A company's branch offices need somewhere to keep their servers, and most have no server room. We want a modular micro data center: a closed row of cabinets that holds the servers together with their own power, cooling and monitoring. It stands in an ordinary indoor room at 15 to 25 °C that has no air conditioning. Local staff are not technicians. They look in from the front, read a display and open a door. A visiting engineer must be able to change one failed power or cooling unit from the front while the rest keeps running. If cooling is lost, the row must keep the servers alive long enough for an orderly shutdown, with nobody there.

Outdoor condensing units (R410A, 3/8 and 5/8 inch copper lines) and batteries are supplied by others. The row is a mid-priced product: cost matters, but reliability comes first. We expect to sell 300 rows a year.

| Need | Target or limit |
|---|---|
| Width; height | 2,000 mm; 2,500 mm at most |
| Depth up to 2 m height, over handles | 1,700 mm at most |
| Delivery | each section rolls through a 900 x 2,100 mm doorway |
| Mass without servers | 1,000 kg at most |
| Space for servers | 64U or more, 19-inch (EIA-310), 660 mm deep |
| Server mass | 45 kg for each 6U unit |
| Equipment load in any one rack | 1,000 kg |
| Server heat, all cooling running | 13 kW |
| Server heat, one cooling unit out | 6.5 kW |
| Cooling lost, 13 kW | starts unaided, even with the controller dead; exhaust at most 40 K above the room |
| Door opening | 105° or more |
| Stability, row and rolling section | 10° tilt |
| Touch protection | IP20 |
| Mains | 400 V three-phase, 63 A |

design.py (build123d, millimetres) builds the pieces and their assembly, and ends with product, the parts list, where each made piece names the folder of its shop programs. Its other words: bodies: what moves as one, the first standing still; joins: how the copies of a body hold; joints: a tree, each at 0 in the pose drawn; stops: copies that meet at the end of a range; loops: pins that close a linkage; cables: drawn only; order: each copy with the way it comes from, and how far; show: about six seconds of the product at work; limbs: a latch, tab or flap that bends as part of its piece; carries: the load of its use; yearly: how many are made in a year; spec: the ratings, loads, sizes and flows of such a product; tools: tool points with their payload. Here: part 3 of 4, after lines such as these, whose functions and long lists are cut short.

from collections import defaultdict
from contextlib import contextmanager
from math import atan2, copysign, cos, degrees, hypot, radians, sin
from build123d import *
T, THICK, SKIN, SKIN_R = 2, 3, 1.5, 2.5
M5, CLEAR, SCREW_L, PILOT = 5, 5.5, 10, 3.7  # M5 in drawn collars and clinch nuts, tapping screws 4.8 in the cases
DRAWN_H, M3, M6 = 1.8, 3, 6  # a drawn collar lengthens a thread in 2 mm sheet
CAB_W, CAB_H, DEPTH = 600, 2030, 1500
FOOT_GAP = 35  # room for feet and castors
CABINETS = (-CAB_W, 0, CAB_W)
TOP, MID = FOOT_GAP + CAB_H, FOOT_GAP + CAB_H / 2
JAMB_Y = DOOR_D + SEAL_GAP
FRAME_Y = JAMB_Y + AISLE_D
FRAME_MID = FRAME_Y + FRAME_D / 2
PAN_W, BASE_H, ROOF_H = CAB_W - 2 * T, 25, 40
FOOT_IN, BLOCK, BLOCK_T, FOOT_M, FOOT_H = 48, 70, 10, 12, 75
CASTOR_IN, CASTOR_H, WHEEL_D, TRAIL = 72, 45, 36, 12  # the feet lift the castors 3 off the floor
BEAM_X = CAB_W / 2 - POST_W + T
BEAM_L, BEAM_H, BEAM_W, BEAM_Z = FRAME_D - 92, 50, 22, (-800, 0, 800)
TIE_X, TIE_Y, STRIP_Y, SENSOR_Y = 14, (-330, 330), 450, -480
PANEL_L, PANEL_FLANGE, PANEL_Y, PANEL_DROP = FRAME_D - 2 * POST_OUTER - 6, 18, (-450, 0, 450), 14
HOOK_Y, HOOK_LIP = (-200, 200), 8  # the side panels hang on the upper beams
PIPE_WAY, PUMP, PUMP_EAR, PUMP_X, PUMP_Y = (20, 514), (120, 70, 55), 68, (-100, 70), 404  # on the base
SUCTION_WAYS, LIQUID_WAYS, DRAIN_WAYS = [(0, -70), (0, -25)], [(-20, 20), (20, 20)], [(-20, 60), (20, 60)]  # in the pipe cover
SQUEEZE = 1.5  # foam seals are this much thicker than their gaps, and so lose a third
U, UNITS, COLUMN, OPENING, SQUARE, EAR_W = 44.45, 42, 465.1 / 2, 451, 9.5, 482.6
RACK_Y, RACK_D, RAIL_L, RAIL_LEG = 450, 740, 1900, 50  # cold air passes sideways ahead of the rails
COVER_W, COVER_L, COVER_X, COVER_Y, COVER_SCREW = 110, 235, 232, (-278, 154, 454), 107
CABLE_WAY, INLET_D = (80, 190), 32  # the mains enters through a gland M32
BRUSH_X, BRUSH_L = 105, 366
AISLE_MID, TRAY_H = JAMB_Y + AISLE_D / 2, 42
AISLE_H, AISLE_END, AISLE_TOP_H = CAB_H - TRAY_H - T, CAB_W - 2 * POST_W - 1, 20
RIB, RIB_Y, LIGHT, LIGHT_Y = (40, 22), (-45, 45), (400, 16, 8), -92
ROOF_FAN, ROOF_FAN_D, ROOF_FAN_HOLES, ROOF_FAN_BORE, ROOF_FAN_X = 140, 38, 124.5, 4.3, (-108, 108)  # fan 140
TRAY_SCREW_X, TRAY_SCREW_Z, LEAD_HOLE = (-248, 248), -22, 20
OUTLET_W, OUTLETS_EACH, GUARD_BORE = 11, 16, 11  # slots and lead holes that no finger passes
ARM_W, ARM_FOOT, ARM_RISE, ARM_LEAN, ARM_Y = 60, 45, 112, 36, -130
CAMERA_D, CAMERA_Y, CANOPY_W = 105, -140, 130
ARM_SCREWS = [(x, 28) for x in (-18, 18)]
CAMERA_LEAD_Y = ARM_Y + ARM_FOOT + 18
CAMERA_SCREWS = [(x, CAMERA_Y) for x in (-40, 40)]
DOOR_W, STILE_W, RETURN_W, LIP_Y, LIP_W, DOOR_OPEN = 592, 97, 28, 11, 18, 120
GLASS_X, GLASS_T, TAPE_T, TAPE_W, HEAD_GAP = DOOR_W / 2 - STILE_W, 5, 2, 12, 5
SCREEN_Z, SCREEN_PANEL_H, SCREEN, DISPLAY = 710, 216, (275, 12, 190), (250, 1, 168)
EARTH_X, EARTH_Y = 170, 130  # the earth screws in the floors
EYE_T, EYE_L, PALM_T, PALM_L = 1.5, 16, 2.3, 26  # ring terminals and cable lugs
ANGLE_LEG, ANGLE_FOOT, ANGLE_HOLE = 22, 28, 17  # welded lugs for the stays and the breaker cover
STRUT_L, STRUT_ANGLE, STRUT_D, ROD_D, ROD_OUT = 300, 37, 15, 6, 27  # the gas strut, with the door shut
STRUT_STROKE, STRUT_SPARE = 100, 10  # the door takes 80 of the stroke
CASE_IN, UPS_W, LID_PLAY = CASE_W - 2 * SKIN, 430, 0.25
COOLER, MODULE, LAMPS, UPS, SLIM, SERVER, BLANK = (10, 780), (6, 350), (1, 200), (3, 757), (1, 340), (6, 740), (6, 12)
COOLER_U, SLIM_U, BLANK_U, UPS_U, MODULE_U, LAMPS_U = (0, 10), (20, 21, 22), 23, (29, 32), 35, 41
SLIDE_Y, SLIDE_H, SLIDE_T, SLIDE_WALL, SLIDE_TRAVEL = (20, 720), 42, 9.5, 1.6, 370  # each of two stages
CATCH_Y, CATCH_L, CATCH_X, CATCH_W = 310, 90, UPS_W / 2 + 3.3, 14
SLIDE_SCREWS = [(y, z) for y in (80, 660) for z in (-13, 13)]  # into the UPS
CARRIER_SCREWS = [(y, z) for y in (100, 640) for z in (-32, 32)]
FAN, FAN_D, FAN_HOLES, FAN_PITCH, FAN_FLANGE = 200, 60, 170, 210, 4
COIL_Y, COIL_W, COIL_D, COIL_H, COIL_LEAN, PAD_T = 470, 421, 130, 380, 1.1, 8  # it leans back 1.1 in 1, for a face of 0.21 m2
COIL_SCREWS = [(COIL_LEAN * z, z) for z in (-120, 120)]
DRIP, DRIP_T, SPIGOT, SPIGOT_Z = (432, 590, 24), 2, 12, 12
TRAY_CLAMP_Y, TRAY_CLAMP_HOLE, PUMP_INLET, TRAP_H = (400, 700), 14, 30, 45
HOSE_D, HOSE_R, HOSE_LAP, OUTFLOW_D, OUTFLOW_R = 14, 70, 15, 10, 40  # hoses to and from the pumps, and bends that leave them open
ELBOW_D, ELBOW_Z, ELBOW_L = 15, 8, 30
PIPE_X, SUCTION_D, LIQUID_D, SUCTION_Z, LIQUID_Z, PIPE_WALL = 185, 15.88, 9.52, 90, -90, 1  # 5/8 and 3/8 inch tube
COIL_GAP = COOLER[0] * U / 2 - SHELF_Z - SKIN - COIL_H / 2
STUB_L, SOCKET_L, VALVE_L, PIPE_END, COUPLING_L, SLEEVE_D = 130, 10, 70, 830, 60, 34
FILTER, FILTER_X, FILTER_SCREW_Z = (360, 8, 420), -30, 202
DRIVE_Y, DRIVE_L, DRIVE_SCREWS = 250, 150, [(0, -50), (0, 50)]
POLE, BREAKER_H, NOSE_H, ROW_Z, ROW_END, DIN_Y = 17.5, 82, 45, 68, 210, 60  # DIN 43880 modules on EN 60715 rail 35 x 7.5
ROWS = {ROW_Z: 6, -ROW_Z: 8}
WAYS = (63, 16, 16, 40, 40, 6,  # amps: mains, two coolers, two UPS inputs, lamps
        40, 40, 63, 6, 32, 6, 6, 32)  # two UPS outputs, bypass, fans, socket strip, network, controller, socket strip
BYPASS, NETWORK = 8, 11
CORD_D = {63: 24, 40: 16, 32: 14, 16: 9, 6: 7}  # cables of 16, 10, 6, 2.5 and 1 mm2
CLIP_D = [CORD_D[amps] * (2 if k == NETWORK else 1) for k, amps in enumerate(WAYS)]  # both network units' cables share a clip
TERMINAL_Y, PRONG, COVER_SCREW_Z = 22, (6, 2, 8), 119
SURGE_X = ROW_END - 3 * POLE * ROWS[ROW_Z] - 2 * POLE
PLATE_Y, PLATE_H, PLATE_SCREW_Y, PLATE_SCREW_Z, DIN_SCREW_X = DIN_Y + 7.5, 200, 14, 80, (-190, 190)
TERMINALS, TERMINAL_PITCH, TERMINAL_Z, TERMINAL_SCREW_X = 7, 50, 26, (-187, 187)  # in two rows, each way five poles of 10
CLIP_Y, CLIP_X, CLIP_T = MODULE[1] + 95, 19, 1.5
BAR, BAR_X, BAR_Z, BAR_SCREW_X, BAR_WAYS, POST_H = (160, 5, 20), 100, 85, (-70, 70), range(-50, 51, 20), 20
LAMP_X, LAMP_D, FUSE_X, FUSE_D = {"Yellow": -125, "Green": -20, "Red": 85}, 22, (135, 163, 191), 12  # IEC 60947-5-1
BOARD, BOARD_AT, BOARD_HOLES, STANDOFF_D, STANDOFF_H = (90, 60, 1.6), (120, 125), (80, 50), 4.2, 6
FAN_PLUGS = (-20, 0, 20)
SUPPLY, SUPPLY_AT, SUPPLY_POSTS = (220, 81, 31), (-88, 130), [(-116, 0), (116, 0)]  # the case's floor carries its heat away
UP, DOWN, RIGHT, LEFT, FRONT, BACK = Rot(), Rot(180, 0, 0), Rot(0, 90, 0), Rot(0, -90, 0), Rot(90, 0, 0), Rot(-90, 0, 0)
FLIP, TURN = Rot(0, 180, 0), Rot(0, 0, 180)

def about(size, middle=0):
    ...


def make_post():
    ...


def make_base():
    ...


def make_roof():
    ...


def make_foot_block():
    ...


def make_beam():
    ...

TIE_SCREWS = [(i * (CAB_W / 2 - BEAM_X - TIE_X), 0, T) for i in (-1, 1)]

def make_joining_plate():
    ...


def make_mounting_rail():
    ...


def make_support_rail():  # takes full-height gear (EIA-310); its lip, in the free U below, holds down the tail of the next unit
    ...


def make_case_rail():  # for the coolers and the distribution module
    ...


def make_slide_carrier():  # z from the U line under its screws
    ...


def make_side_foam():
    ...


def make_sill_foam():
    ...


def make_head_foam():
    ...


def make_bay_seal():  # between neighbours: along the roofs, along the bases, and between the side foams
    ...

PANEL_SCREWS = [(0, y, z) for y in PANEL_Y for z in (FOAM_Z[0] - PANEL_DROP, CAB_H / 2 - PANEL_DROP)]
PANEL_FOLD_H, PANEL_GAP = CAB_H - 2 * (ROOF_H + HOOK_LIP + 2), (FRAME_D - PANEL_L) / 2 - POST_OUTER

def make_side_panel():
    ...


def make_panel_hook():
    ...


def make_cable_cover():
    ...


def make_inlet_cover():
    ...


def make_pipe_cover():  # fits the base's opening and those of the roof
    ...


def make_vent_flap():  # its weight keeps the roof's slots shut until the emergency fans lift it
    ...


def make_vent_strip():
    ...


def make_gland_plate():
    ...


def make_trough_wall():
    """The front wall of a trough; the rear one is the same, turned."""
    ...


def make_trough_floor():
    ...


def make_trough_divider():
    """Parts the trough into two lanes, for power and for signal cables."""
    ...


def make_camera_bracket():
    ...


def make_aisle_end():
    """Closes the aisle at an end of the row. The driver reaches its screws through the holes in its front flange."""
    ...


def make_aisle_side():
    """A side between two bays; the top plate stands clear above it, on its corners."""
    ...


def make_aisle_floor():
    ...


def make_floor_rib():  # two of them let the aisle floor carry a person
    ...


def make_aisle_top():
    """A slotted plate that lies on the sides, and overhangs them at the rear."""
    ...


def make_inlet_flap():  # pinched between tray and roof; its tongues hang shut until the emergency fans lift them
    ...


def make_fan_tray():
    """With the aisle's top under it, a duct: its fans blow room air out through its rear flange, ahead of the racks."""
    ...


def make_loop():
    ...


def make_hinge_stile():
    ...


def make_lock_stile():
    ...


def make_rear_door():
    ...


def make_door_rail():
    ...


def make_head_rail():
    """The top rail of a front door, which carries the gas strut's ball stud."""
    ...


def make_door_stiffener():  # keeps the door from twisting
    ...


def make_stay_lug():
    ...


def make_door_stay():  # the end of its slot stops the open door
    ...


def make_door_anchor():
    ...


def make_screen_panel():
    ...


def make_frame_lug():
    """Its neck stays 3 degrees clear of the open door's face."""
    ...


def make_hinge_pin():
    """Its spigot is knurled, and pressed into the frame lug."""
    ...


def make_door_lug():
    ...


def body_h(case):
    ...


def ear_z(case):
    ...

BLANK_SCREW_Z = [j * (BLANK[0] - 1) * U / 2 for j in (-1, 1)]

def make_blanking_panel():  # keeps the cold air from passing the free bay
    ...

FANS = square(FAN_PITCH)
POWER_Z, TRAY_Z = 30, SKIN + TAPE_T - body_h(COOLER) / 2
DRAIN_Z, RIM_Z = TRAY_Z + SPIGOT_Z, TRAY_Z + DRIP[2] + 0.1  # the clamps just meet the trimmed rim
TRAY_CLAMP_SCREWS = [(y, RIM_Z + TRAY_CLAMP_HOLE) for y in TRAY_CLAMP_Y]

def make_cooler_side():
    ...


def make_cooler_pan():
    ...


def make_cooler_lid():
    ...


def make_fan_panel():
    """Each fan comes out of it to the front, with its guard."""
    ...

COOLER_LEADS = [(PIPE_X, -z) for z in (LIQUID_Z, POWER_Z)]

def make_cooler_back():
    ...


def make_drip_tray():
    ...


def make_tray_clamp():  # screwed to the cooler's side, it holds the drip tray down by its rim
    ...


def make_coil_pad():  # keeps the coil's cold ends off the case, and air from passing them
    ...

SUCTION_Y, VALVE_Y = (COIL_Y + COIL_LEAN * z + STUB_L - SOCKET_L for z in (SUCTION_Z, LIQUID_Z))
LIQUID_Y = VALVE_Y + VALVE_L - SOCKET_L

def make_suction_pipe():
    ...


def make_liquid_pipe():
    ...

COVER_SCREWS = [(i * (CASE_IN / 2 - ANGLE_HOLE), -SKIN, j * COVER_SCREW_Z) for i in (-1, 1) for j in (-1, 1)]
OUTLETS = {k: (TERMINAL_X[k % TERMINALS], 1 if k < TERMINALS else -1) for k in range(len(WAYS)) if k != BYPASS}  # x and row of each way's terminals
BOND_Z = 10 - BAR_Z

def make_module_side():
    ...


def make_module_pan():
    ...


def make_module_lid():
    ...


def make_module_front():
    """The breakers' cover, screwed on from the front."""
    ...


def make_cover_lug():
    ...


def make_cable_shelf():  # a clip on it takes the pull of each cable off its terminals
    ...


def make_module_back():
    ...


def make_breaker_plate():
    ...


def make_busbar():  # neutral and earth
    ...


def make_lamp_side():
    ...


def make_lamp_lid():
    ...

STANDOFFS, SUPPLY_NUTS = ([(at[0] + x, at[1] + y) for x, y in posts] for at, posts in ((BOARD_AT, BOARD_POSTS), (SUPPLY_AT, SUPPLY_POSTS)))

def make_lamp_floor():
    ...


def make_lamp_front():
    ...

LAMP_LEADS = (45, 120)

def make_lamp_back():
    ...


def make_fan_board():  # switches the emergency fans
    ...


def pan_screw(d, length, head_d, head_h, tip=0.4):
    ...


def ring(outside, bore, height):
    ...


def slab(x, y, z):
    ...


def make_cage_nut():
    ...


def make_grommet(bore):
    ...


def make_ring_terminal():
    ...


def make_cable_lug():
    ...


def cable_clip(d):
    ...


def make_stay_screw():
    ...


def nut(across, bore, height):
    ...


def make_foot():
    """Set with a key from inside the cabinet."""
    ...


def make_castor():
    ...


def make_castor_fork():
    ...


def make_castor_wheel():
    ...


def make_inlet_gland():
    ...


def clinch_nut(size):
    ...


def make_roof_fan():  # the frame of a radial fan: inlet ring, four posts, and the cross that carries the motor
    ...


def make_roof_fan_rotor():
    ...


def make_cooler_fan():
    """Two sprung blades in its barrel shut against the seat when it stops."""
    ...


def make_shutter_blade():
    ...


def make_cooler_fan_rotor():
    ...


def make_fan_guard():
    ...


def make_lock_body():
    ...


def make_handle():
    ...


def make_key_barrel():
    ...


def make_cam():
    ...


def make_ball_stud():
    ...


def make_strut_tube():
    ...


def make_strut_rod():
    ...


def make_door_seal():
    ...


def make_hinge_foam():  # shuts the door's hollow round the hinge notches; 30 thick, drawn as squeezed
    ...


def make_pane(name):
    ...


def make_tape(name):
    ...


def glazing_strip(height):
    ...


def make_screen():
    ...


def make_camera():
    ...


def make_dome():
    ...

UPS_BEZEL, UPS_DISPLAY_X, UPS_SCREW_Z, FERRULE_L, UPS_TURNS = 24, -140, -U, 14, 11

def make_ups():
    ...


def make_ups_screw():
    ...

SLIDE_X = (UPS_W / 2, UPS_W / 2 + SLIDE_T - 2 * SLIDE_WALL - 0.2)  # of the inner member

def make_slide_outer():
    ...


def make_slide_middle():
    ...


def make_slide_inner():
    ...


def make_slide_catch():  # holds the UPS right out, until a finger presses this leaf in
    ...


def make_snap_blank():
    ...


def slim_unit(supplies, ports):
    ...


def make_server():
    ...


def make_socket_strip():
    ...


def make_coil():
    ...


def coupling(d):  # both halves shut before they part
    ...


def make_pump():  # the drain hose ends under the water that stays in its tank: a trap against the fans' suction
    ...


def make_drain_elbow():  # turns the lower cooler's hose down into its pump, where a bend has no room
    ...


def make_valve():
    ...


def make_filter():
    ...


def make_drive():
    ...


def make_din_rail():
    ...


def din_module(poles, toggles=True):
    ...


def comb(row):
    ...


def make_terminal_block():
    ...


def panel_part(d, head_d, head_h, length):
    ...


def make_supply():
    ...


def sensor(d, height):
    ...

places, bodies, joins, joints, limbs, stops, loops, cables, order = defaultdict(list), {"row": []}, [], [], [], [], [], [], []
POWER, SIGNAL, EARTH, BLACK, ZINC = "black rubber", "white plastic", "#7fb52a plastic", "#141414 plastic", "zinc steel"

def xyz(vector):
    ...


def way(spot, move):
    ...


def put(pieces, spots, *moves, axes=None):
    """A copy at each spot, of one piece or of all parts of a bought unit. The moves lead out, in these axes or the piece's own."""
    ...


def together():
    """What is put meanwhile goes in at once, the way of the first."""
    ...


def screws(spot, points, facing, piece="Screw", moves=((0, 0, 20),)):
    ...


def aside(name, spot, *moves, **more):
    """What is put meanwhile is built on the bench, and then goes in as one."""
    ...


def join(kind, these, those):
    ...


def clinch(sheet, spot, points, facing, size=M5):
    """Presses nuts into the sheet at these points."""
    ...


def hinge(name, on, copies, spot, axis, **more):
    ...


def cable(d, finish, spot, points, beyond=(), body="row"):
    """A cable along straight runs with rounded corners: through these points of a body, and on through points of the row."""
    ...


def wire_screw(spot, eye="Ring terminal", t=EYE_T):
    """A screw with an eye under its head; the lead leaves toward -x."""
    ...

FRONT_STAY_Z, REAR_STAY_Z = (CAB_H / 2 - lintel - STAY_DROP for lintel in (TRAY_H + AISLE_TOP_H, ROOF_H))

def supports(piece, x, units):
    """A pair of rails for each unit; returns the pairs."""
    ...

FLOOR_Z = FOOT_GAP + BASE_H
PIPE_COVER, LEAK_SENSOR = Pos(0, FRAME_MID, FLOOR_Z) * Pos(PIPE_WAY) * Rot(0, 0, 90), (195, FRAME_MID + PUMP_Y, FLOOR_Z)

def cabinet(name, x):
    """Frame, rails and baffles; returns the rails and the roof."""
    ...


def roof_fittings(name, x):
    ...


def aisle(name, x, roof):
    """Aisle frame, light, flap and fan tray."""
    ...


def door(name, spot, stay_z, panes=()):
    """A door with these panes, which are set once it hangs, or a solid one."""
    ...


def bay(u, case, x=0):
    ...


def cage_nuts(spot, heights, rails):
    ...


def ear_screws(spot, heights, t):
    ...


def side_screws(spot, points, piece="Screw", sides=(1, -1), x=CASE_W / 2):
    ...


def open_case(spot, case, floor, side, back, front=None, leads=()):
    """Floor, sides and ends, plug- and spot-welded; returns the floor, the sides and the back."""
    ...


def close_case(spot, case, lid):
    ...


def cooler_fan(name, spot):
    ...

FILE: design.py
SPIGOT_Y, SPIGOT_L, COIL_FOOT, COIL_HEAD = COIL_Y + DRIP[1] / 2 - 4, 40, *about(COIL_LEAN * COIL_H, COIL_Y)
MOUTH = PIPE_END - SOCKET_L + COUPLING_L

def cooler(name, spot):
    def on_pipe(y, z):
        return spot * Pos(PIPE_X, y, z) * BACK

    with aside(name, UP, (0, -1400, 0)):
        floor, *_ = open_case(spot, COOLER, "Cooler pan", "Cooler side", "Cooler back", "Fan panel", COOLER_LEADS)
        tapes = put("Tray tape", [spot * Pos(0, y, TRAY_Z - TAPE_T) for y in (COIL_FOOT, COIL_HEAD)], (0, 0, 460))
        tray = put("Drip tray", spot * Pos(0, COIL_Y, TRAY_Z), (0, -30, 0), (0, 0, 460))
        join("glue", tapes, floor + tray)
        for turn in (UP, TURN):
            put("Tray clamp", [spot * Pos(0, y, RIM_Z) * turn * Pos(CASE_IN / 2, 0) * Rot(0, 0, -90) * FRONT for y in TRAY_CLAMP_Y], (0, 0, 40), (0, 460, 0))
        side_screws(spot, TRAY_CLAMP_SCREWS, "Tapping screw")
        join("glue", put("Drain spigot", on_pipe(SPIGOT_Y, DRAIN_Z), (0, 0, 40)), tray)  # solvent-cemented
        join("glue", put("Coil foam", spot * Pos(0, COIL_FOOT, TRAY_Z + DRIP_T), (0, 0, 460)), tray)  # water passes round its ends
        with aside(name + " coil", UP, (0, -100, 0), (0, 0, 460)):  # silver-brazed by torch
            coil = put("Coil", spot * Pos(0, COIL_Y))
            valve = put("Expansion valve", on_pipe(VALVE_Y, LIQUID_Z), (0, 0, 20))
            suction = put("Suction pipe", on_pipe(SUCTION_Y, SUCTION_Z), (0, 0, 20))
            liquid = put("Liquid pipe", on_pipe(LIQUID_Y, LIQUID_Z), (0, 0, 20))
            join("solder", suction + valve, coil)
            join("solder", liquid, valve)
            join("glue", put("Pipe sleeve", on_pipe(SUCTION_Y + SOCKET_L, SUCTION_Z), (0, 0, 140)), suction)
            join("glue", put("Coil foam", spot * Pos(0, COIL_HEAD, COIL_H / 2), (0, 0, 20)), coil)
            for i in (-1, 1):
                join("glue", put("Coil pad", spot * Pos(i * (COIL_W + PAD_T) / 2, COIL_Y), (i * 20, 0, 0)), coil)
        side_screws(spot, [(COIL_Y + y, z) for y, z in COIL_SCREWS])
        for piece, tube, z in (("Suction coupling", suction, SUCTION_Z), ("Liquid coupling", liquid, LIQUID_Z)):
            join("crimp", put(piece, on_pipe(PIPE_END - SOCKET_L, z), (0, 0, 20)), tube)
        put("Cooler drive", spot * Pos(CASE_IN / 2, DRIVE_Y), (-10, 0, 0), (0, 0, 460))
        side_screws(spot, [(DRIVE_Y + y, z) for y, z in DRIVE_SCREWS], sides=[1])
        put("Filter", spot * Pos(FILTER_X, COOLER[1]), (0, 30, 0))
        screws(spot, [(FILTER_X, COOLER[1] + T, j * FILTER_SCREW_Z) for j in (-1, 1)], BACK, "Tapping screw")
        close_case(spot, COOLER, "Cooler lid")
        for k, p in enumerate(FANS, 1):
            cooler_fan(f"{name} fan {k}", spot * Pos(0, -SKIN - FAN_FLANGE) * FRONT * Pos(p))
    for k, (x, z, _) in enumerate(FANS):  # each has a plug that comes out with its fan
        y = DRIVE_Y - 60 + 6 * k
        cable(4, POWER, spot, [(CASE_IN / 2 - 45, y, z / 8), (x / 8, y, z / 8), (x / 8, 30, z / 8), (x / 3, 30, z / 3)])
    cable(3, POWER, spot, [(PIPE_X, y, POWER_Z + 6) for y in (DRIVE_Y + DRIVE_L / 2, VALVE_Y + 110)] + [(PIPE_X, VALVE_Y + 40, LIQUID_Z + z) for z in (70, 50)])
    ear_screws(spot, ear_z(COOLER), SKIN)


BREAKERS = [(ROW_END - (k + 0.5) * 3 * POLE, z) for z, count in ROWS.items() for k in range(count)]
BAR_LUGS = {-BAR_X: BAR_WAYS[:3], BAR_X: BAR_WAYS}  # surge protector and both terminal rows; on the earth bar also the cabinets


def distribution_module(spot):
    back = MODULE[1]
    with aside("distribution module", UP, (0, -1000, 0)):
        _, sides, wall = open_case(spot, MODULE, "Module pan", "Module side", "Module back", leads=[(0, -BOND_Z)])
        for side, turn in zip(sides, (UP, FLIP)):
            for j in (-1, 1):
                seat = spot * turn * Pos(CASE_IN / 2, 0, j * COVER_SCREW_Z) * BACK * Rot(0, 0, 90)
                with aside(f"{side} lug {j + 2}", seat, (0, 0, -40)):
                    lug = put("Cover lug", seat)
                    clinch(lug, seat, [(0, ANGLE_HOLE, T)], UP)
                join("weld", lug, [side])
        seats = {k: spot * Pos(x, CLIP_Y) * (UP if row > 0 else Pos(0, 0, -T) * FLIP) for k, (x, row) in OUTLETS.items()}
        with aside("cable shelf", UP, (0, 40, 0)):
            shelf = put("Cable shelf", spot)
            for seat in seats.values():
                clinch(shelf, seat, [(CLIP_X, 0, -T)], DOWN)
        join("weld", shelf, wall)
        for z in (TERMINAL_Z, -TERMINAL_Z):
            put("Terminal block", spot * Pos(0, back, z), (0, 140, 0))
            screws(spot, [(x, back + T, z) for x in TERMINAL_SCREW_X], BACK, "Tapping screw")
        for k, seat in seats.items():
            put(f"Cable clip {CLIP_D[k]}", seat, (0, 0, 20))
            screws(seat, [(CLIP_X, 0, CLIP_T)], UP)
        for x, taken in BAR_LUGS.items():
            seat = spot * Pos(x, back - SKIN, -BAR_Z) * FRONT
            feet = [(x, 0, 0) for x in BAR_SCREW_X]
            screws(seat, feet, UP, "Earth spacer" if x > 0 else "Insulator")
            screws(seat * Pos(0, 0, -SKIN), feet, DOWN)
            put("Busbar", seat * Pos(0, 0, POST_H), (0, 0, 30))
            screws(seat * Pos(0, 0, POST_H + BAR[1]), feet, UP)
            for along in taken:
                wire_screw(seat * Pos(along, 0, POST_H + BAR[1]) * Rot(0, 0, -90), "Cable lug", PALM_T)
        with aside("breakers", UP, (0, 30, 0), (0, 0, 300)):
            put("Breaker plate", spot * Pos(0, PLATE_Y) * FRONT)
            for row, comb_bar, turn in zip(ROWS, ("Mains comb", "Output comb"), (UP, DOWN)):
                rail = put("DIN rail", spot * Pos(0, DIN_Y, row), (0, -20, 0))
                screws(spot, [(x, PLATE_Y - 1, row) for x in DIN_SCREW_X], FRONT)
                breakers = [put(f"Breaker {amps}A", spot * Pos(x, DIN_Y, z), (-480, 0, 0))[0] for (x, z), amps in zip(BREAKERS, WAYS) if z == row]  # they slide on from the rail's end
                join("clamp", breakers, rail)
                join("clamp", breakers, put(comb_bar, spot * Pos(0, DIN_Y - TERMINAL_Y, row) * turn * Pos(0, 0, BREAKER_H / 2), (0, 0, 20)))
                if row == ROW_Z:
                    join("clamp", put("Surge protector", spot * Pos(SURGE_X, DIN_Y, row), (-200, 0, 0)), rail)
        side_screws(spot, [(PLATE_Y + PLATE_SCREW_Y, j * PLATE_SCREW_Z) for j in (-1, 1)])
        close_case(spot, MODULE, "Module lid")
        put("Module front", spot, (0, -50, 0))
        screws(spot, COVER_SCREWS, FRONT)
    front, inner, outer = DIN_Y - TERMINAL_Y, ROW_Z - BREAKER_H / 2, ROW_Z + BREAKER_H / 2
    for k, (x, z) in enumerate(BREAKERS):  # three cores drawn as one
        start = [(x, front, copysign(inner, z)), (x, front, copysign(9, z)), (x, 120, copysign(9, z))]
        if k == BYPASS:  # padlocked open; closed, it feeds the lower row while both UPS are out
            cable(14, POWER, spot, start + [(x, 120, outer + 7), (x, front + 7, outer + 7)])
        else:
            cable(min(CORD_D[WAYS[k]], 14), POWER, spot, start + [(OUTLETS[k][0], y, OUTLETS[k][1] * TERMINAL_Z) for y in (270, back - 20)])
    cable(6, POWER, spot, [(SURGE_X, front, outer), (SURGE_X, front, outer + 7), (ROW_END - 18 * POLE, front, outer + 7)])
    y, mouth = back - SKIN - POST_H - BAR[1] - 4, PALM_L - BAR_Z
    for (x, taken), finish in zip(BAR_LUGS.items(), ("blue plastic", EARTH)):
        surge, *rows = [[(x + along, y, mouth), (x + along, y, mouth + 15), (x + along, y - 40, mouth + 15)] for along in taken[:3]]
        cable(7, finish, spot, surge + [(SURGE_X + x / 5, y, z) for y, z in ((140, 0), (front, 0), (front, inner))])
        for start, z in zip(rows, (TERMINAL_Z, -TERMINAL_Z)):  # bridges in each row pass neutral and earth on to every way
            cable(7, finish, spot, start + [(start[0][0], y - 40, z), (start[0][0], back - 20, z)])
    ear_screws(spot, ear_z(MODULE), SKIN)


def lamp_unit(spot):
    face, low = spot * Pos(0, -SKIN) * FRONT, -body_h(LAMPS) / 2
    with aside("lamp unit", UP, (0, -800, 0)):
        floor, *_ = open_case(spot, LAMPS, "Lamp floor", "Lamp side", "Lamp back", "Lamp front", [(x, 0) for x in LAMP_LEADS])
        board = spot * Pos(*BOARD_AT, low + STANDOFF_H)
        join("press", put("Standoff", [spot * Pos(*p, low) for p in STANDOFFS], (0, 0, -20)), floor)
        clinch(floor, spot, [(*p, low) for p in SUPPLY_NUTS], DOWN, M3)
        for piece, nut, x in [(colour + " lamp", "Lamp nut", x) for colour, x in LAMP_X.items()] + [("Fuse holder", "Fuse nut", x) for x in FUSE_X]:
            put(piece, face * Pos(x, 0), (0, 0, 60))
            put(nut, face * Pos(x, 0, -SKIN) * DOWN, (0, 0, 55), (0, -50, 0))
        put("Fan board", board, (0, 0, 50))
        put("Fan supply", spot * Pos(*SUPPLY_AT, low + SKIN), (0, 0, 50))  # bedded on heat-sink paste
        screws(spot, [(*p, low + STANDOFF_H + BOARD[2]) for p in STANDOFFS] + [(*p, low + SKIN + THICK) for p in SUPPLY_NUTS], UP, "Board screw")
        close_case(spot, LAMPS, "Lamp lid")
    for k, (lamp, fuse) in enumerate(zip(LAMP_X.values(), FUSE_X)):
        cable(2, POWER, spot, [(fuse, 33.5, -3), (fuse, 55 + 4 * k, -3), (lamp + 4, 55 + 4 * k, -3), (lamp + 4, 43.5, -3)])
        cable(2, "blue plastic", spot, [(lamp - 4, 43.5, 6), (lamp - 4, 80, 6), (LAMP_LEADS[0], 80, 6)])  # to the neutral of the lamps' own way
    cable(4, POWER, spot, [(SUPPLY_AT[0] + SUPPLY[0] / 2, 140, 0), (BOARD_AT[0] - BOARD[0] / 2 - 20, 125, -5), (BOARD_AT[0] - BOARD[0] / 2 + 4, 125, -5)])
    ear_screws(spot, ear_z(LAMPS), SKIN)


def ups(name, spot):
    """The UPS on two telescopic slides. Its rear cables come off before it is drawn."""
    undone = {f"{name} screw {k}": UPS_TURNS * 360 for k in (1, 2)}
    with aside(name, UP, (0, -1300, 0)):  # the outer members are screwed in first, and the captive screws run in last
        with together():
            unit = put("UPS + UPS display", spot)
            for joint, i in zip(undone, (-1, 1)):
                seat = spot * Pos(i * COLUMN, -FERRULE_L, UPS_SCREW_Z) * FRONT
                hinge(joint, name, put("UPS screw", seat), seat, (0, 0, 1), type="screw", pitch=1, range=[0, undone[joint]])
                stops.append({"joint": joint, "at": undone[joint], "between": [bodies[joint][0], unit[0]]})
        slides = [put("Slide outer + Slide middle + Slide inner + Slide catch", spot * turn, (30, 0, 0)) for turn in (UP, FLIP)]
        unit += side_screws(spot, SLIDE_SCREWS, x=SLIDE_X[0] + SLIDE_WALL)
    side_screws(spot, CARRIER_SCREWS, x=SLIDE_X[0] + SLIDE_T + THICK)
    outer, middle, inner, catches = (list(pair) for pair in zip(*slides))
    for joint, on, moving, fixed, drawn in ((name + " slides", "row", middle, outer, middle), (name, name + " slides", inner + unit, middle, catches)):
        hinge(joint, on, moving, spot, (0, -1, 0), type="slide", range=[0, SLIDE_TRAVEL], after={"middle door handle": 90, "middle door": DOOR_OPEN, **undone})
        stops.extend({"joint": joint, "at": at, "between": [meets[0], fixed[0]]} for at, meets in ((0, moving), (SLIDE_TRAVEL, drawn)))
    for k, (catch, turn) in enumerate(zip(catches, (UP, FLIP)), 1):
        hinge(f"{name} catch {k}", name, [catch], spot * turn * Pos(CATCH_X + 0.5, CATCH_Y), (0, 0, 1), range=[0, 1.5], flexes=catch)


NAMES = dict(zip(CABINETS, ("left", "middle", "right")))
rails, roofs = {}, {}
for x, name in NAMES.items():
    with aside(name + " cabinet", UP, (100, 0, 0)):
        rails[x], roofs[x] = cabinet(name, x)
for spot in [Pos(i * CAB_W / 2, FRAME_MID + y, MID + z + BEAM_H / 2) for i in (-1, 1) for y in TIE_Y for z in BEAM_Z[::2]]:
    put("Joining plate", spot, (0, 0, 30))
    screws(spot, TIE_SCREWS, UP)
supports("Slide carrier", 0, [u + 2 for u in UPS_U])
supports("Case rail", 0, (*COOLER_U, MODULE_U))
for u, case in [(u, COOLER) for u in COOLER_U] + [(u, SLIM) for u in SLIM_U] + [(MODULE_U, MODULE), (LAMPS_U, LAMPS)]:
    cage_nuts(bay(u, case), ear_z(case), rails[0])
for u in UPS_U:
    cage_nuts(bay(u, UPS), [UPS_SCREW_Z], rails[0])
cage_nuts(bay(BLANK_U, BLANK), BLANK_SCREW_Z, rails[0])
for k, u in enumerate(COOLER_U, 1):
    cooler(f"cooler {k}", bay(u, COOLER))
for u, piece in zip(SLIM_U, ("Network unit", "Network unit", "Controller")):
    put(piece, bay(u, SLIM), (0, -900, 0))
    ear_screws(bay(u, SLIM), ear_z(SLIM), T)
put("Blanking panel", bay(BLANK_U, BLANK), (0, -600, 0))
ear_screws(bay(BLANK_U, BLANK), BLANK_SCREW_Z, SKIN)
for k, u in enumerate(UPS_U, 1):
    ups(f"UPS {k}", bay(u, UPS))
distribution_module(bay(MODULE_U, MODULE))
lamp_unit(bay(LAMPS_U, LAMPS))
for piece, x, y, turn in [("Smoke detector", 0, STRIP_Y, UP), ("Temperature sensor", 0, STRIP_Y, TURN)] + [("Temperature sensor", x, SENSOR_Y, UP) for x in CABINETS]:
    spot = Pos(x, FRAME_MID + y, MID + BEAM_Z[-1]) * turn * Pos(BEAM_X, 0)
    put(piece, spot, way(spot, (-100, 0, 0)), (0, copysign(300, y), 0), axes=UP)
    screws(spot, [(-T, 0, 0)], LEFT)
for x, name in NAMES.items():
    aisle(name, x, roofs[x])
SERVER_U = range(1, UNITS, SERVER[0] + 1)
for x, turn in zip(CABINETS[::2], (FLIP, UP)):
    strip = Pos(x, FRAME_MID + STRIP_Y, MID) * turn * Pos(BEAM_X, 0)
    put("Socket strip", strip, (-100, 0, 0), (0, 300, 0))
    screws(strip, [(-T, 0, z) for z in BEAM_Z[::2]], LEFT)
    for u, pair in zip(SERVER_U, supports("Support rail", x, SERVER_U)):
        join("rests", put("Server", bay(u, SERVER, x), (0, -1300, 0)), pair)  # the customer also screws and plugs them in
        join("clamp", put("Snap-in blank", bay(u - 1, SLIM, x), (0, -600, 0)), rails[x][:2])
for x, name in NAMES.items():
    roof_fittings(name, x)
    door(name + " door", Pos(x, 0, MID), FRONT_STAY_Z, ["Pane"] if x else ["Lower pane", "Upper pane"])
    door(name + " rear door", Pos(x, DEPTH, MID) * TURN, REAR_STAY_Z)
for name, turn in (("right", UP), ("left", TURN)):
    spot = Pos(0, FRAME_MID, MID) * turn * Pos(CAB_W + PAN_W / 2 + SKIN, 0)
    with aside(name + " side", spot, (0, 0, HOOK_LIP + 1), (60, 0, 0)):
        panel = put("Side panel", spot)
        join("weld", put("Panel hook", [spot * Pos(-SKIN, y, BEAM_Z[-1] + BEAM_H / 2) for y in HOOK_Y], (-30, 0, 0)), panel)  # spot welds
        join("glue", put("Panel seal", [spot * edge * Pos(0, PANEL_L / 2) for edge in (UP, DOWN)], (0, 20, 0)), panel)
    screws(spot, PANEL_SCREWS, RIGHT)
arm = Pos(0, AISLE_MID + ARM_Y, TOP)
put("Camera bracket", arm, (0, 0, 30))
screws(arm, [(*p, T) for p in ARM_SCREWS], UP)
put("Camera + Camera dome", arm * Pos(0, CAMERA_Y, ARM_RISE), (0, 0, -30))
screws(arm, [(*p, ARM_RISE + T) for p in CAMERA_SCREWS], UP)


# ---- Harness
# Batteries and outdoor condensers stand elsewhere, and their cables are left out

def at(u, case, x, y, z=0):
    return xyz((bay(u, case) * Pos(x, y, z)).position)


def feeder(k, *points, body="row", beside=0):
    """From a load through its clip to way k of the distribution module. Its neutral and earth are in the same cable"""
    x, row, d = OUTLETS[k][0] + beside, OUTLETS[k][1], CORD_D[WAYS[k]]
    clip = [at(MODULE_U, MODULE, x, CLIP_Y + y, row * (T / 2 + CLIP_T + CLIP_D[k] / 2) - T / 2) for y in (25, -30)]
    cable(d, POWER, UP, points, [(x, points[-1][1], clip[0][2]), *clip] + [at(MODULE_U, MODULE, x, MODULE[1] + y, row * TERMINAL_Z) for y in (40, 25)], body)


def signal(x, *points, body="row"):
    """From a sensor, a light or a unit to the back of the controller."""
    cable(4, SIGNAL, UP, points, [(x, RISER - 40, points[-1][2])] + [at(SLIM_U[-1], SLIM, x, y) for y in (RISER - 40 - RACK_Y, SLIM[1])], body)


def downpipe(d, finish, start, hole):
    """From a cooler out through the pipe cover."""
    x, y, _ = (PIPE_COVER * Pos(hole)).position
    across = 2 * y - PIPE_COVER.position.Y
    cable(d, finish, UP, [start, (start[0], across, start[2]), (x, across, start[2]), (x, y, FLOOR_Z + 25), (x, y, FOOT_GAP)])

def hose(d, radius, *points):
    """A condensate hose through these corners, each bent at this radius."""
    points = [Vector(p) for p in points]
    runs = [(b - a).normalized() for a, b in zip(points, points[1:])]
    route = [(points[0], runs[0])]
    for corner, before, after in zip(points[1:], runs, runs[1:]):
        turn, axis = before.get_angle(after), before.cross(after).normalized()
        centre = corner + (after - before).normalized() * radius / cos(radians(turn / 2))
        headings = [before.rotate(Axis((0, 0, 0), axis), turn * k / 4) for k in range(5)]
        route += [(centre + heading.cross(axis) * radius, heading) for heading in headings]
    cables.append({"d": d, "finish": "clear", "through": [["row", xyz(p), xyz(along)] for p, along in route + [(points[-1], runs[-1])]]})


RISER = RACK_Y + RACK_D + 120
OVERHEAD, LEAD_Z, INLET = TOP - ROOF_H - 15, TOP + TRAY_SCREW_Z, (COVER_X, FRAME_MID + COVER_Y[-1])
feeder(0, (*INLET, TOP + 80), (*INLET, OVERHEAD - 100))  # mains
for k, u in enumerate(COOLER_U):
    pump_x, pump_y, lid, drive = PUMP_X[k], FRAME_MID + PUMP_Y, FLOOR_Z + PUMP[2], DRIVE_Y + DRIVE_L / 2
    feeder(1 + k, *[at(u, COOLER, x, y, POWER_Z) for x, y in ((PIPE_X - 3, drive), (PIPE_X - 3, MOUTH), (OUTLETS[1 + k][0], MOUTH))])
    signal(208 + 6 * k, *[at(u, COOLER, PIPE_X + 4, y, POWER_Z + 3) for y in (drive, RISER - 60 - RACK_Y)])
    cable(3, POWER, UP, [at(u, COOLER, x, y, POWER_Z - 3) for x, y in ((PIPE_X + 4, drive), (PIPE_X + 4, COOLER[1] + 20), (PIPE_X + 30, COOLER[1] + 30))]
          + [(PIPE_X + 30, pump_y - 28, lid + 45), (pump_x - 30, pump_y - 28, lid + 45), (pump_x - 30, pump_y - 28, lid)])
    inlet, outlet, way_out = pump_x + PUMP_INLET, lid - 10, (PIPE_COVER * Pos(DRAIN_WAYS[k])).position
    spout = [at(u, COOLER, PIPE_X, SPIGOT_Y + SPIGOT_L + y, DRAIN_Z) for y in (-HOSE_LAP, HOSE_R + 20)]
    onto_elbow = [(inlet + ELBOW_L + x, pump_y, lid + ELBOW_Z) for x in (HOSE_LAP, -HOSE_LAP)]
    into_tank = [(inlet, pump_y, lid + z) for z in (HOSE_R, -TRAP_H)]
    hose(HOSE_D, HOSE_R, *spout, *(into_tank if k else onto_elbow))
    hose(OUTFLOW_D, OUTFLOW_R, *[(pump_x, pump_y + PUMP[1] / 2 + y, outlet) for y in (0, 26)], *[(way_out.X, way_out.Y, z) for z in (outlet, FOOT_GAP)])
    downpipe(SLEEVE_D, BLACK, at(u, COOLER, PIPE_X, MOUTH, SUCTION_Z), SUCTION_WAYS[k])
    downpipe(LIQUID_D, "copper", at(u, COOLER, PIPE_X, MOUTH, LIQUID_Z), LIQUID_WAYS[k])
for k, u in enumerate(UPS_U):
    for terminal in (3 + k, 6 + k):
        feeder(terminal, *[at(u, UPS, OUTLETS[terminal][0], y) for y in (UPS[1], RISER - RACK_Y)], body=f"UPS {k + 1}")
    signal(70 + 6 * k, *[at(u, UPS, 70 + 6 * k, y) for y in (UPS[1], UPS[1] + 30)], body=f"UPS {k + 1}")
    cable(6, SIGNAL, UP, [at(u, UPS, -185, y) for y in (UPS[1], UPS[1] + 40)], [at(UPS_U[0], UPS, -185, UPS[1] + 40, UPS[0] * U / 2)], f"UPS {k + 1}")  # half of the link that keeps both in step
for x in FUSE_X:
    cable(3, POWER, bay(LAMPS_U, LAMPS), [(x, 33.5, 3), (x, 80, 3), (LAMP_LEADS[0], 80, 3)])
feeder(5, *[at(LAMPS_U, LAMPS, LAMP_LEADS[0], y, 3.5) for y in (80, 520)])
feeder(9, *[at(LAMPS_U, LAMPS, x, y, -3.5) for x, y in ((SUPPLY_AT[0] + SUPPLY[0] / 2, 150), (LAMP_LEADS[0], 150), (LAMP_LEADS[0], 500))])
for k, x in ((10, CAB_W + BEAM_X - 22), (13, 22 - CAB_W - BEAM_X)):
    y = FRAME_MID + STRIP_Y
    feeder(k, (x, y, MID + BEAM_Z[-1] - 20), (x, y, TOP - 130), (OUTLETS[k][0] + 25, y, TOP - 130))
for k, u, beside in zip((NETWORK, NETWORK, 12), SLIM_U, (*about(CORD_D[WAYS[NETWORK]]), 0)):
    feeder(k, *[at(u, SLIM, OUTLETS[k][0] + beside, y) for y in (SLIM[1], RISER + 20 - RACK_Y)], beside=beside)
for k, x in enumerate(CABINETS):
    lug, face, through, stud = BAR_X + BAR_WAYS[3 + k], MODULE[1] - SKIN - POST_H - BAR[1] - 4, 4.5 * (k - 1), x + EARTH_X - PALM_L
    bond = [(lug, face, PALM_L - BAR_Z), (lug, face, -45), (lug, face - 25, -45), (through, face - 25, BOND_Z), (through, 600, BOND_Z)]
    cable(7, EARTH, UP, [at(MODULE_U, MODULE, *p) for p in bond] + [(8 * k - 215, RISER + 35, MID + 600), (8 * k - 215, RISER + 35, 180 + 8 * k), (stud - 25, RISER + 35, 180 + 8 * k),
                                                                  (stud - 25, DEPTH - EARTH_Y, FLOOR_Z + 8), (stud, DEPTH - EARTH_Y, FLOOR_Z + 4)])
    for fan_x in ROOF_FAN_X:
        side = copysign(1, fan_x)
        cable(3, POWER, UP, [(x + fan_x - side * ROOF_FAN / 2, AISLE_MID + 50, LEAD_Z), (x + 4 * side, AISLE_MID + 50, LEAD_Z), (x + 4 * side, 560, LEAD_Z), (x, 740, OVERHEAD),
                             (LAMP_LEADS[1], 760, OVERHEAD), at(LAMPS_U, LAMPS, LAMP_LEADS[1], 260), at(LAMPS_U, LAMPS, LAMP_LEADS[1], 180),
                             at(LAMPS_U, LAMPS, BOARD_AT[0] + FAN_PLUGS[k], BOARD_AT[1] + BOARD[1] / 2 - 4, -5)])
    light, edge, under = FOOT_GAP + AISLE_H - T - LIGHT[2] / 2, x + BEAM_X - 10, OVERHEAD - 20
    starts = ([(x + LIGHT[0] / 2, AISLE_MID + LIGHT_Y, light), (edge - 25, AISLE_MID + LIGHT_Y, light), (edge - 25, AISLE_MID - 40, under), (edge - 25, FRAME_Y + 30, under)],
              [(edge, FRAME_MID + SENSOR_Y - y, z) for y, z in ((25, MID + BEAM_Z[-1] - 40), (50, MID + BEAM_Z[-1] - 40), (50, MID + BEAM_Z[-1] + 60))] + [(edge - 40, FRAME_Y + 70, under)])
    for j, start in zip((1, -1), starts):  # the aisle's light, and the sensor of the inlet air
        signal(12 * k + 3 * j - 120, *start, *[(x, y, LEAD_Z + 5 * j) for y in (RACK_Y - 30, 560)], (x, 900, OVERHEAD))
foot = AISLE_MID + CAMERA_LEAD_Y
signal(20, *[xyz((arm * Pos(0, y, ARM_RISE + z)).position) for y, z in ((CAMERA_Y + 52, -10), (-ARM_LEAN - 30, -10), (-ARM_LEAN - 30, 12), (-ARM_LEAN + 8, 10))],
       (0, foot - 45, TOP + 25), (0, foot, TOP + 25), (0, foot, LEAD_Z), (0, 560, LEAD_Z), (0, 900, OVERHEAD))
for i, low in ((1, 115), (-1, 65)):
    signal(i * 200, *[(i * (BEAM_X - 12), FRAME_MID + STRIP_Y, MID + z) for z in (BEAM_Z[-1] - low, 600)])
signal(194, *[(*LEAK_SENSOR[:2], FLOOR_Z + z) for z in (15, 35)], (235, RISER - 40, FLOOR_Z + 50), (235, RISER - 40, MID))
signal(180, at(LAMPS_U, LAMPS, BOARD_AT[0] + BOARD[0] / 2 - 4, BOARD_AT[1], -5), at(LAMPS_U, LAMPS, 180, BOARD_AT[1], -5), at(LAMPS_U, LAMPS, 180, 168),
       at(LAMPS_U, LAMPS, LAMP_LEADS[1], 168, 3), at(LAMPS_U, LAMPS, LAMP_LEADS[1], 300, 3))
cable(5, POWER, UP, [(0, 0, MID + SCREEN_Z), (0, JAMB_Y, MID + SCREEN_Z), (250, JAMB_Y, MID + SCREEN_Z), (250, JAMB_Y, MID + 450)],
      [(255, 70, MID - 150), (255, 170, MID - 150), at(SLIM_U[-1], SLIM, 255, -200, 8), at(SLIM_U[-1], SLIM, 255, -60, 8), at(SLIM_U[-1], SLIM, 196, -60, 8), at(SLIM_U[-1], SLIM, 196, 4, 8)], "middle door")


def copies(piece, shape):
    return [spot * shape for spot in places[piece]]


if __name__ == "__main__":
    assembly = Compound(children=[
        *copies("Post", make_post()),  # Post
        *copies("Base", make_base()),  # Base
        *copies("Roof", make_roof()),  # Roof
        *copies("Foot block", make_foot_block()),  # Foot block
        *copies("Beam", make_beam()),  # Beam
        *copies("Joining plate", make_joining_plate()),  # Joining plate
        *copies("Mounting rail", make_mounting_rail()),  # Mounting rail
        *copies("Support rail", make_support_rail()),  # Support rail
        *copies("Case rail", make_case_rail()),  # Case rail
        *copies("Slide carrier", make_slide_carrier()),  # Slide carrier
        *copies("Side foam", make_side_foam()),  # Side foam
        *copies("Sill foam", make_sill_foam()),  # Sill foam
        *copies("Head foam", make_head_foam()),  # Head foam
        *copies("Side panel", make_side_panel()),  # Side panel
        *copies("Panel hook", make_panel_hook()),  # Panel hook
        *copies("Cable cover", make_cable_cover()),  # Cable cover
        *copies("Inlet cover", make_inlet_cover()),  # Inlet cover
        *copies("Pipe cover", make_pipe_cover()),  # Pipe cover
        *copies("Vent flap", make_vent_flap()),  # Vent flap
        *copies("Vent strip", make_vent_strip()),  # Vent strip
        *copies("Gland plate", make_gland_plate()),  # Gland plate
        *copies("Trough wall", make_trough_wall()),  # Trough wall
        *copies("Trough floor", make_trough_floor()),  # Trough floor
        *copies("Trough divider", make_trough_divider()),  # Trough divider
        *copies("Camera bracket", make_camera_bracket()),  # Camera bracket
        *copies("Aisle side", make_aisle_side()),  # Aisle side
        *copies("Aisle end", make_aisle_end()),  # Aisle end
        *copies("Aisle floor", make_aisle_floor()),  # Aisle floor
        *copies("Floor rib", make_floor_rib()),  # Floor rib
        *copies("Aisle top", make_aisle_top()),  # Aisle top
        *copies("Inlet flap", make_inlet_flap()),  # Inlet flap
        *copies("Fan tray", make_fan_tray()),  # Fan tray
        *copies("Loop", make_loop()),  # Loop
        *copies("Hinge stile", make_hinge_stile()),  # Hinge stile
        *copies("Lock stile", make_lock_stile()),  # Lock stile
        *copies("Rear door", make_rear_door()),  # Rear door
        *copies("Door rail", make_door_rail()),  # Door rail
        *copies("Head rail", make_head_rail()),  # Head rail
        *copies("Door stiffener", make_door_stiffener()),  # Door stiffener
        *copies("Stay lug", make_stay_lug()),  # Stay lug
        *copies("Door stay", make_door_stay()),  # Door stay
        *copies("Door anchor", make_door_anchor()),  # Door anchor
        *copies("Screen panel", make_screen_panel()),  # Screen panel
        *copies("Frame lug", make_frame_lug()),  # Frame lug
        *copies("Hinge pin", make_hinge_pin()),  # Hinge pin
        *copies("Door lug", make_door_lug()),  # Door lug
        *copies("Blanking panel", make_blanking_panel()),  # Blanking panel
        *copies("Cooler side", make_cooler_side()),  # Cooler side
        *copies("Cooler pan", make_cooler_pan()),  # Cooler pan
        *copies("Cooler lid", make_cooler_lid()),  # Cooler lid
        *copies("Fan panel", make_fan_panel()),  # Fan panel
        *copies("Cooler back", make_cooler_back()),  # Cooler back
        *copies("Drip tray", make_drip_tray()),  # Drip tray
        *copies("Tray clamp", make_tray_clamp()),  # Tray clamp
        *copies("Coil pad", make_coil_pad()),  # Coil pad
        *copies("Suction pipe", make_suction_pipe()),  # Suction pipe
        *copies("Liquid pipe", make_liquid_pipe()),  # Liquid pipe
        *copies("Module side", make_module_side()),  # Module side
        *copies("Module pan", make_module_pan()),  # Module pan
        *copies("Module lid", make_module_lid()),  # Module lid
        *copies("Module front", make_module_front()),  # Module front
        *copies("Module back", make_module_back()),  # Module back
        *copies("Cover lug", make_cover_lug()),  # Cover lug
        *copies("Cable shelf", make_cable_shelf()),  # Cable shelf
        *copies("Breaker plate", make_breaker_plate()),  # Breaker plate
        *copies("Busbar", make_busbar()),  # Busbar
        *copies("Lamp side", make_lamp_side()),  # Lamp side
        *copies("Lamp lid", make_lamp_lid()),  # Lamp lid
        *copies("Lamp floor", make_lamp_floor()),  # Lamp floor
        *copies("Lamp front", make_lamp_front()),  # Lamp front
        *copies("Lamp back", make_lamp_back()),  # Lamp back
        *copies("Fan board", make_fan_board()),  # Fan board
        *copies("Screw", pan_screw(M5, SCREW_L, 9.5, 3.7)),  # Screw
        *copies("Tapping screw", pan_screw(4.8, 13, 9.1, 4, tip=1.9)),  # Tapping screw
        *copies("Roof fan screw", pan_screw(5.5, 13, 10.4, 4.5, tip=2.2)),  # Roof fan screw
        *copies("Fan screw, thread lock", pan_screw(M5, 12, 9.5, 3.7)),  # Fan screw, thread lock
        *copies("Cam screw", pan_screw(M5, SCREW_L, 12, 3)),  # Cam screw
        *copies("Stay screw", make_stay_screw()),  # Stay screw
        *copies("Rack screw", pan_screw(6, 12, 12, 4.6)),  # Rack screw
        *copies("Board screw", pan_screw(3, 6, 5.6, 2.4)),  # Board screw
        *copies("Grommet", make_grommet(16)),  # Grommet
        *copies("Tray grommet", make_grommet(GUARD_BORE)),  # Tray grommet
        *copies("Ring terminal", make_ring_terminal()),  # Ring terminal
        *copies("Cable lug", make_cable_lug()),  # Cable lug
        *copies("Cable clip 24", cable_clip(24)),  # Cable clip 24
        *copies("Cable clip 16", cable_clip(16)),  # Cable clip 16
        *copies("Cable clip 14", cable_clip(14)),  # Cable clip 14
        *copies("Cable clip 9", cable_clip(9)),  # Cable clip 9
        *copies("Cable clip 7", cable_clip(7)),  # Cable clip 7
        *copies("Cage nut", make_cage_nut()),  # Cage nut
        *copies("Standoff", ring(STANDOFF_D, 3, STANDOFF_H)),  # Standoff

        *copies("Foot", make_foot()),  # Foot
        *copies("Foot nut", nut(18, FOOT_M, 6)),  # Foot nut
        *copies("Castor", make_castor()),  # Castor
        *copies("Castor fork", make_castor_fork()),  # Castor fork
        *copies("Castor wheel", make_castor_wheel()),  # Castor wheel
        *copies("Inlet gland", make_inlet_gland()),  # Inlet gland
        *copies("Gland nut", nut(41, INLET_D, 7)),  # Gland nut
        *copies("Clinch nut M3", clinch_nut(M3)),  # Clinch nut M3
        *copies("Clinch nut M5", clinch_nut(M5)),  # Clinch nut M5
        *copies("Clinch nut M6", clinch_nut(M6)),  # Clinch nut M6
        *copies("Brush strip", slab((2, 35), about(BRUSH_L - 1), (-6, 0))),  # Brush strip
        *copies("Roof fan", make_roof_fan()),  # Roof fan
        *copies("Roof fan rotor", make_roof_fan_rotor()),  # Roof fan rotor
        *copies("Cooler fan", make_cooler_fan()),  # Cooler fan
        *copies("Cooler fan rotor", make_cooler_fan_rotor()),  # Cooler fan rotor
        *copies("Shutter blade", make_shutter_blade()),  # Shutter blade
        *copies("Fan guard", make_fan_guard()),  # Fan guard
        *copies("Lock body", make_lock_body()),  # Lock body
        *copies("Handle", make_handle()),  # Handle
        *copies("Key barrel", make_key_barrel()),  # Key barrel
        *copies("Cam", make_cam()),  # Cam
        *copies("Ball stud", make_ball_stud()),  # Ball stud
        *copies("Strut tube", make_strut_tube()),  # Strut tube
        *copies("Strut rod", make_strut_rod()),  # Strut rod
        *copies("Door seal", make_door_seal()),  # Door seal
        *copies("Hinge foam", make_hinge_foam()),  # Hinge foam
        *copies("Bay seal", make_bay_seal()),  # Bay seal
        *copies("Panel seal", slab((-14, -0.5), (0, SQUEEZE * PANEL_GAP), about(PANEL_FOLD_H))),  # Panel seal
        *copies("Pane", make_pane("Pane")),  # Pane
        *copies("Lower pane", make_pane("Lower pane")),  # Lower pane
        *copies("Upper pane", make_pane("Upper pane")),  # Upper pane
        *copies("Pane tape", make_tape("Pane")),  # Pane tape
        *copies("Lower pane tape", make_tape("Lower pane")),  # Lower pane tape
        *copies("Upper pane tape", make_tape("Upper pane")),  # Upper pane tape
        *copies("Tray tape", slab(about(DRIP[0] - 40), about(100), (0, TAPE_T))),  # Tray tape
        *copies("Setting strip", glazing_strip(TAPE_T)),  # Setting strip
        *copies("Head strip", glazing_strip(HEAD_GAP)),  # Head strip
        *copies("Touchscreen", make_screen()),  # Touchscreen
        *copies("Display", slab(about(DISPLAY[0]), (-SCREEN[1], DISPLAY[1] - SCREEN[1]), about(DISPLAY[2]))),  # Display
        *copies("Camera", make_camera()),  # Camera
        *copies("Camera dome", make_dome()),  # Camera dome
        *copies("UPS", make_ups()),  # UPS
        *copies("UPS display", slab(about(72, UPS_DISPLAY_X), (-UPS_BEZEL - 3, -UPS_BEZEL - 2), about(78))),  # UPS display
        *copies("UPS screw", make_ups_screw()),  # UPS screw
        *copies("Slide outer", make_slide_outer()),  # Slide outer
        *copies("Slide middle", make_slide_middle()),  # Slide middle
        *copies("Slide inner", make_slide_inner()),  # Slide inner
        *copies("Slide catch", make_slide_catch()),  # Slide catch
        *copies("Network unit", slim_unit(3, 3)),  # Network unit
        *copies("Controller", slim_unit(2, 8)),  # Controller
        *copies("Server", make_server()),  # Server
        *copies("Snap-in blank", make_snap_blank()),  # Snap-in blank
        *copies("Socket strip", make_socket_strip()),  # Socket strip
        *copies("Coil", make_coil()),  # Coil
        *copies("Coil foam", slab(about(400), about(20), (0, COIL_GAP))),  # Coil foam
        *copies("Pipe sleeve", ring(SLEEVE_D, SUCTION_D + 0.1, PIPE_END - SUCTION_Y - 2 * SOCKET_L)),  # Pipe sleeve
        *copies("Expansion valve", make_valve()),  # Expansion valve
        *copies("Suction coupling", coupling(SUCTION_D)),  # Suction coupling
        *copies("Liquid coupling", coupling(LIQUID_D)),  # Liquid coupling
        *copies("Drain spigot", ring(SPIGOT - 0.1, SPIGOT - 3, SPIGOT_L)),  # Drain spigot
        *copies("Condensate pump", make_pump()),  # Condensate pump
        *copies("Drain elbow", make_drain_elbow()),  # Drain elbow
        *copies("Cooler drive", make_drive()),  # Cooler drive
        *copies("Filter", make_filter()),  # Filter
        *copies("DIN rail", make_din_rail()),  # DIN rail
        *copies("Breaker 63A", din_module(3)),  # Breaker 63A
        *copies("Breaker 40A", din_module(3)),  # Breaker 40A
        *copies("Breaker 32A", din_module(3)),  # Breaker 32A
        *copies("Breaker 16A", din_module(3)),  # Breaker 16A
        *copies("Breaker 6A", din_module(3)),  # Breaker 6A
        *copies("Surge protector", din_module(4, toggles=False)),  # Surge protector
        *copies("Mains comb", comb(ROW_Z)),  # Mains comb
        *copies("Output comb", comb(-ROW_Z)),  # Output comb
        *copies("Terminal block", make_terminal_block()),  # Terminal block
        *copies("Insulator", ring(18, M5, POST_H)),  # Insulator
        *copies("Earth spacer", ring(12, M5, POST_H)),  # Earth spacer
        *copies("Yellow lamp", panel_part(LAMP_D, 29, 14, 45)),  # Yellow lamp
        *copies("Green lamp", panel_part(LAMP_D, 29, 14, 45)),  # Green lamp
        *copies("Red lamp", panel_part(LAMP_D, 29, 14, 45)),  # Red lamp
        *copies("Lamp nut", ring(29, LAMP_D, 8)),  # Lamp nut
        *copies("Fuse holder", panel_part(FUSE_D, 16, 10, 35)),  # Fuse holder
        *copies("Fuse nut", ring(17, FUSE_D, 4)),  # Fuse nut
        *copies("Fan supply", make_supply()),  # Fan supply
        *copies("Smoke detector", sensor(100, 40)),  # Smoke detector
        *copies("Temperature sensor", sensor(50, 20)),  # Temperature sensor
        *copies("Leak sensor", slab(about(40), about(30), (0, 15))),  # Leak sensor
        *copies("Aisle light", slab(about(LIGHT[0]), about(LIGHT[1]), (-LIGHT[2], 0))),  # Aisle light
    ])


def made(names, material="steel DC01", finish="#2b2d30 paint", **more):
    return {name: {"folder": name.lower().replace(" ", "_"), "material": material, "finish": finish, **more} for name in names.split(", ")}


def bought(what, finish, material, grams, **more):
    return {"bought": what, "finish": finish, "material": material, "grams": grams, **more}


def thread(male, d, pitch, start, end):
    return [{"male": male, "d": d, "pitch": pitch, "from": [0, 0, start], "to": [0, 0, end]}]


def tapped(points, way, d=M5, pitch=0.8, depth=SCREW_L):
    """Tapped holes, from these points inward."""
    return [{"male": False, "d": d, "pitch": pitch, "from": xyz(Vector(p)), "to": xyz(Vector(p) + Vector(way) * depth)} for p in points]


LOCK = "quarter-turn lever lock with key barrel and friction ring"
ROOF_FAN_UNIT, COOLER_FAN_UNIT = "radial fan 140 x 38 48 V 55 W 170 CFM 900 Pa", "fan 200 x 60 48 V 120 W 600 CFM 600 Pa with sprung back-draught shutter"
STRUT = f"gas strut {ROD_D}/{STRUT_D}, stroke {STRUT_STROKE}, 100 N, damped in any position from 40 to 10 mm/s with overload relief, with angle joints DIN 71802 M6"
CASTOR, SLIDE = "twin-wheel swivel castor 36, 150 kg, stem M12", "three-section telescopic slide 700 with catch, 60 kg a pair"
UPS_UNIT, SCREEN_UNIT, CAMERA_UNIT = "online UPS 20 kVA 400 V, 3U, with captive screws", "touchscreen 10 inch, PoE 48 V 12 W", "dome camera, PoE 48 V 5 W"

product = {
    "name": "Modular micro data center, row of three cabinets",
    "yearly": 300,
    "pieces": {
        **made("Post, Base, Roof, Beam, Side panel, Panel hook, Cable cover, Inlet cover, Pipe cover, Vent strip, Gland plate, Trough wall, Trough floor, Trough divider, Camera bracket, "
               "Aisle side, Aisle end, Aisle floor, Floor rib, Aisle top, Fan tray, Hinge stile, Lock stile, Rear door, Door rail, Head rail, Stay lug, Screen panel"),
        **made("Blanking panel, Cooler side, Cooler pan, Cooler lid, Fan panel, Cooler back, Module side, Module pan, Module lid, Module front, Module back, Cover lug, Cable shelf, "
               "Lamp side, Lamp lid, Lamp floor, Lamp front, Lamp back", finish="#1e1f21 paint"),
        **made("Frame lug, Door lug, Door anchor, Door stiffener, Loop", "mild steel S235"),
        **made("Foot block", "mild steel S235", threads=tapped([(0, j * CASTOR_IN / 2, 0) for j in (-1, 1)], (0, 0, -1), FOOT_M, 1.75, BLOCK_T)),
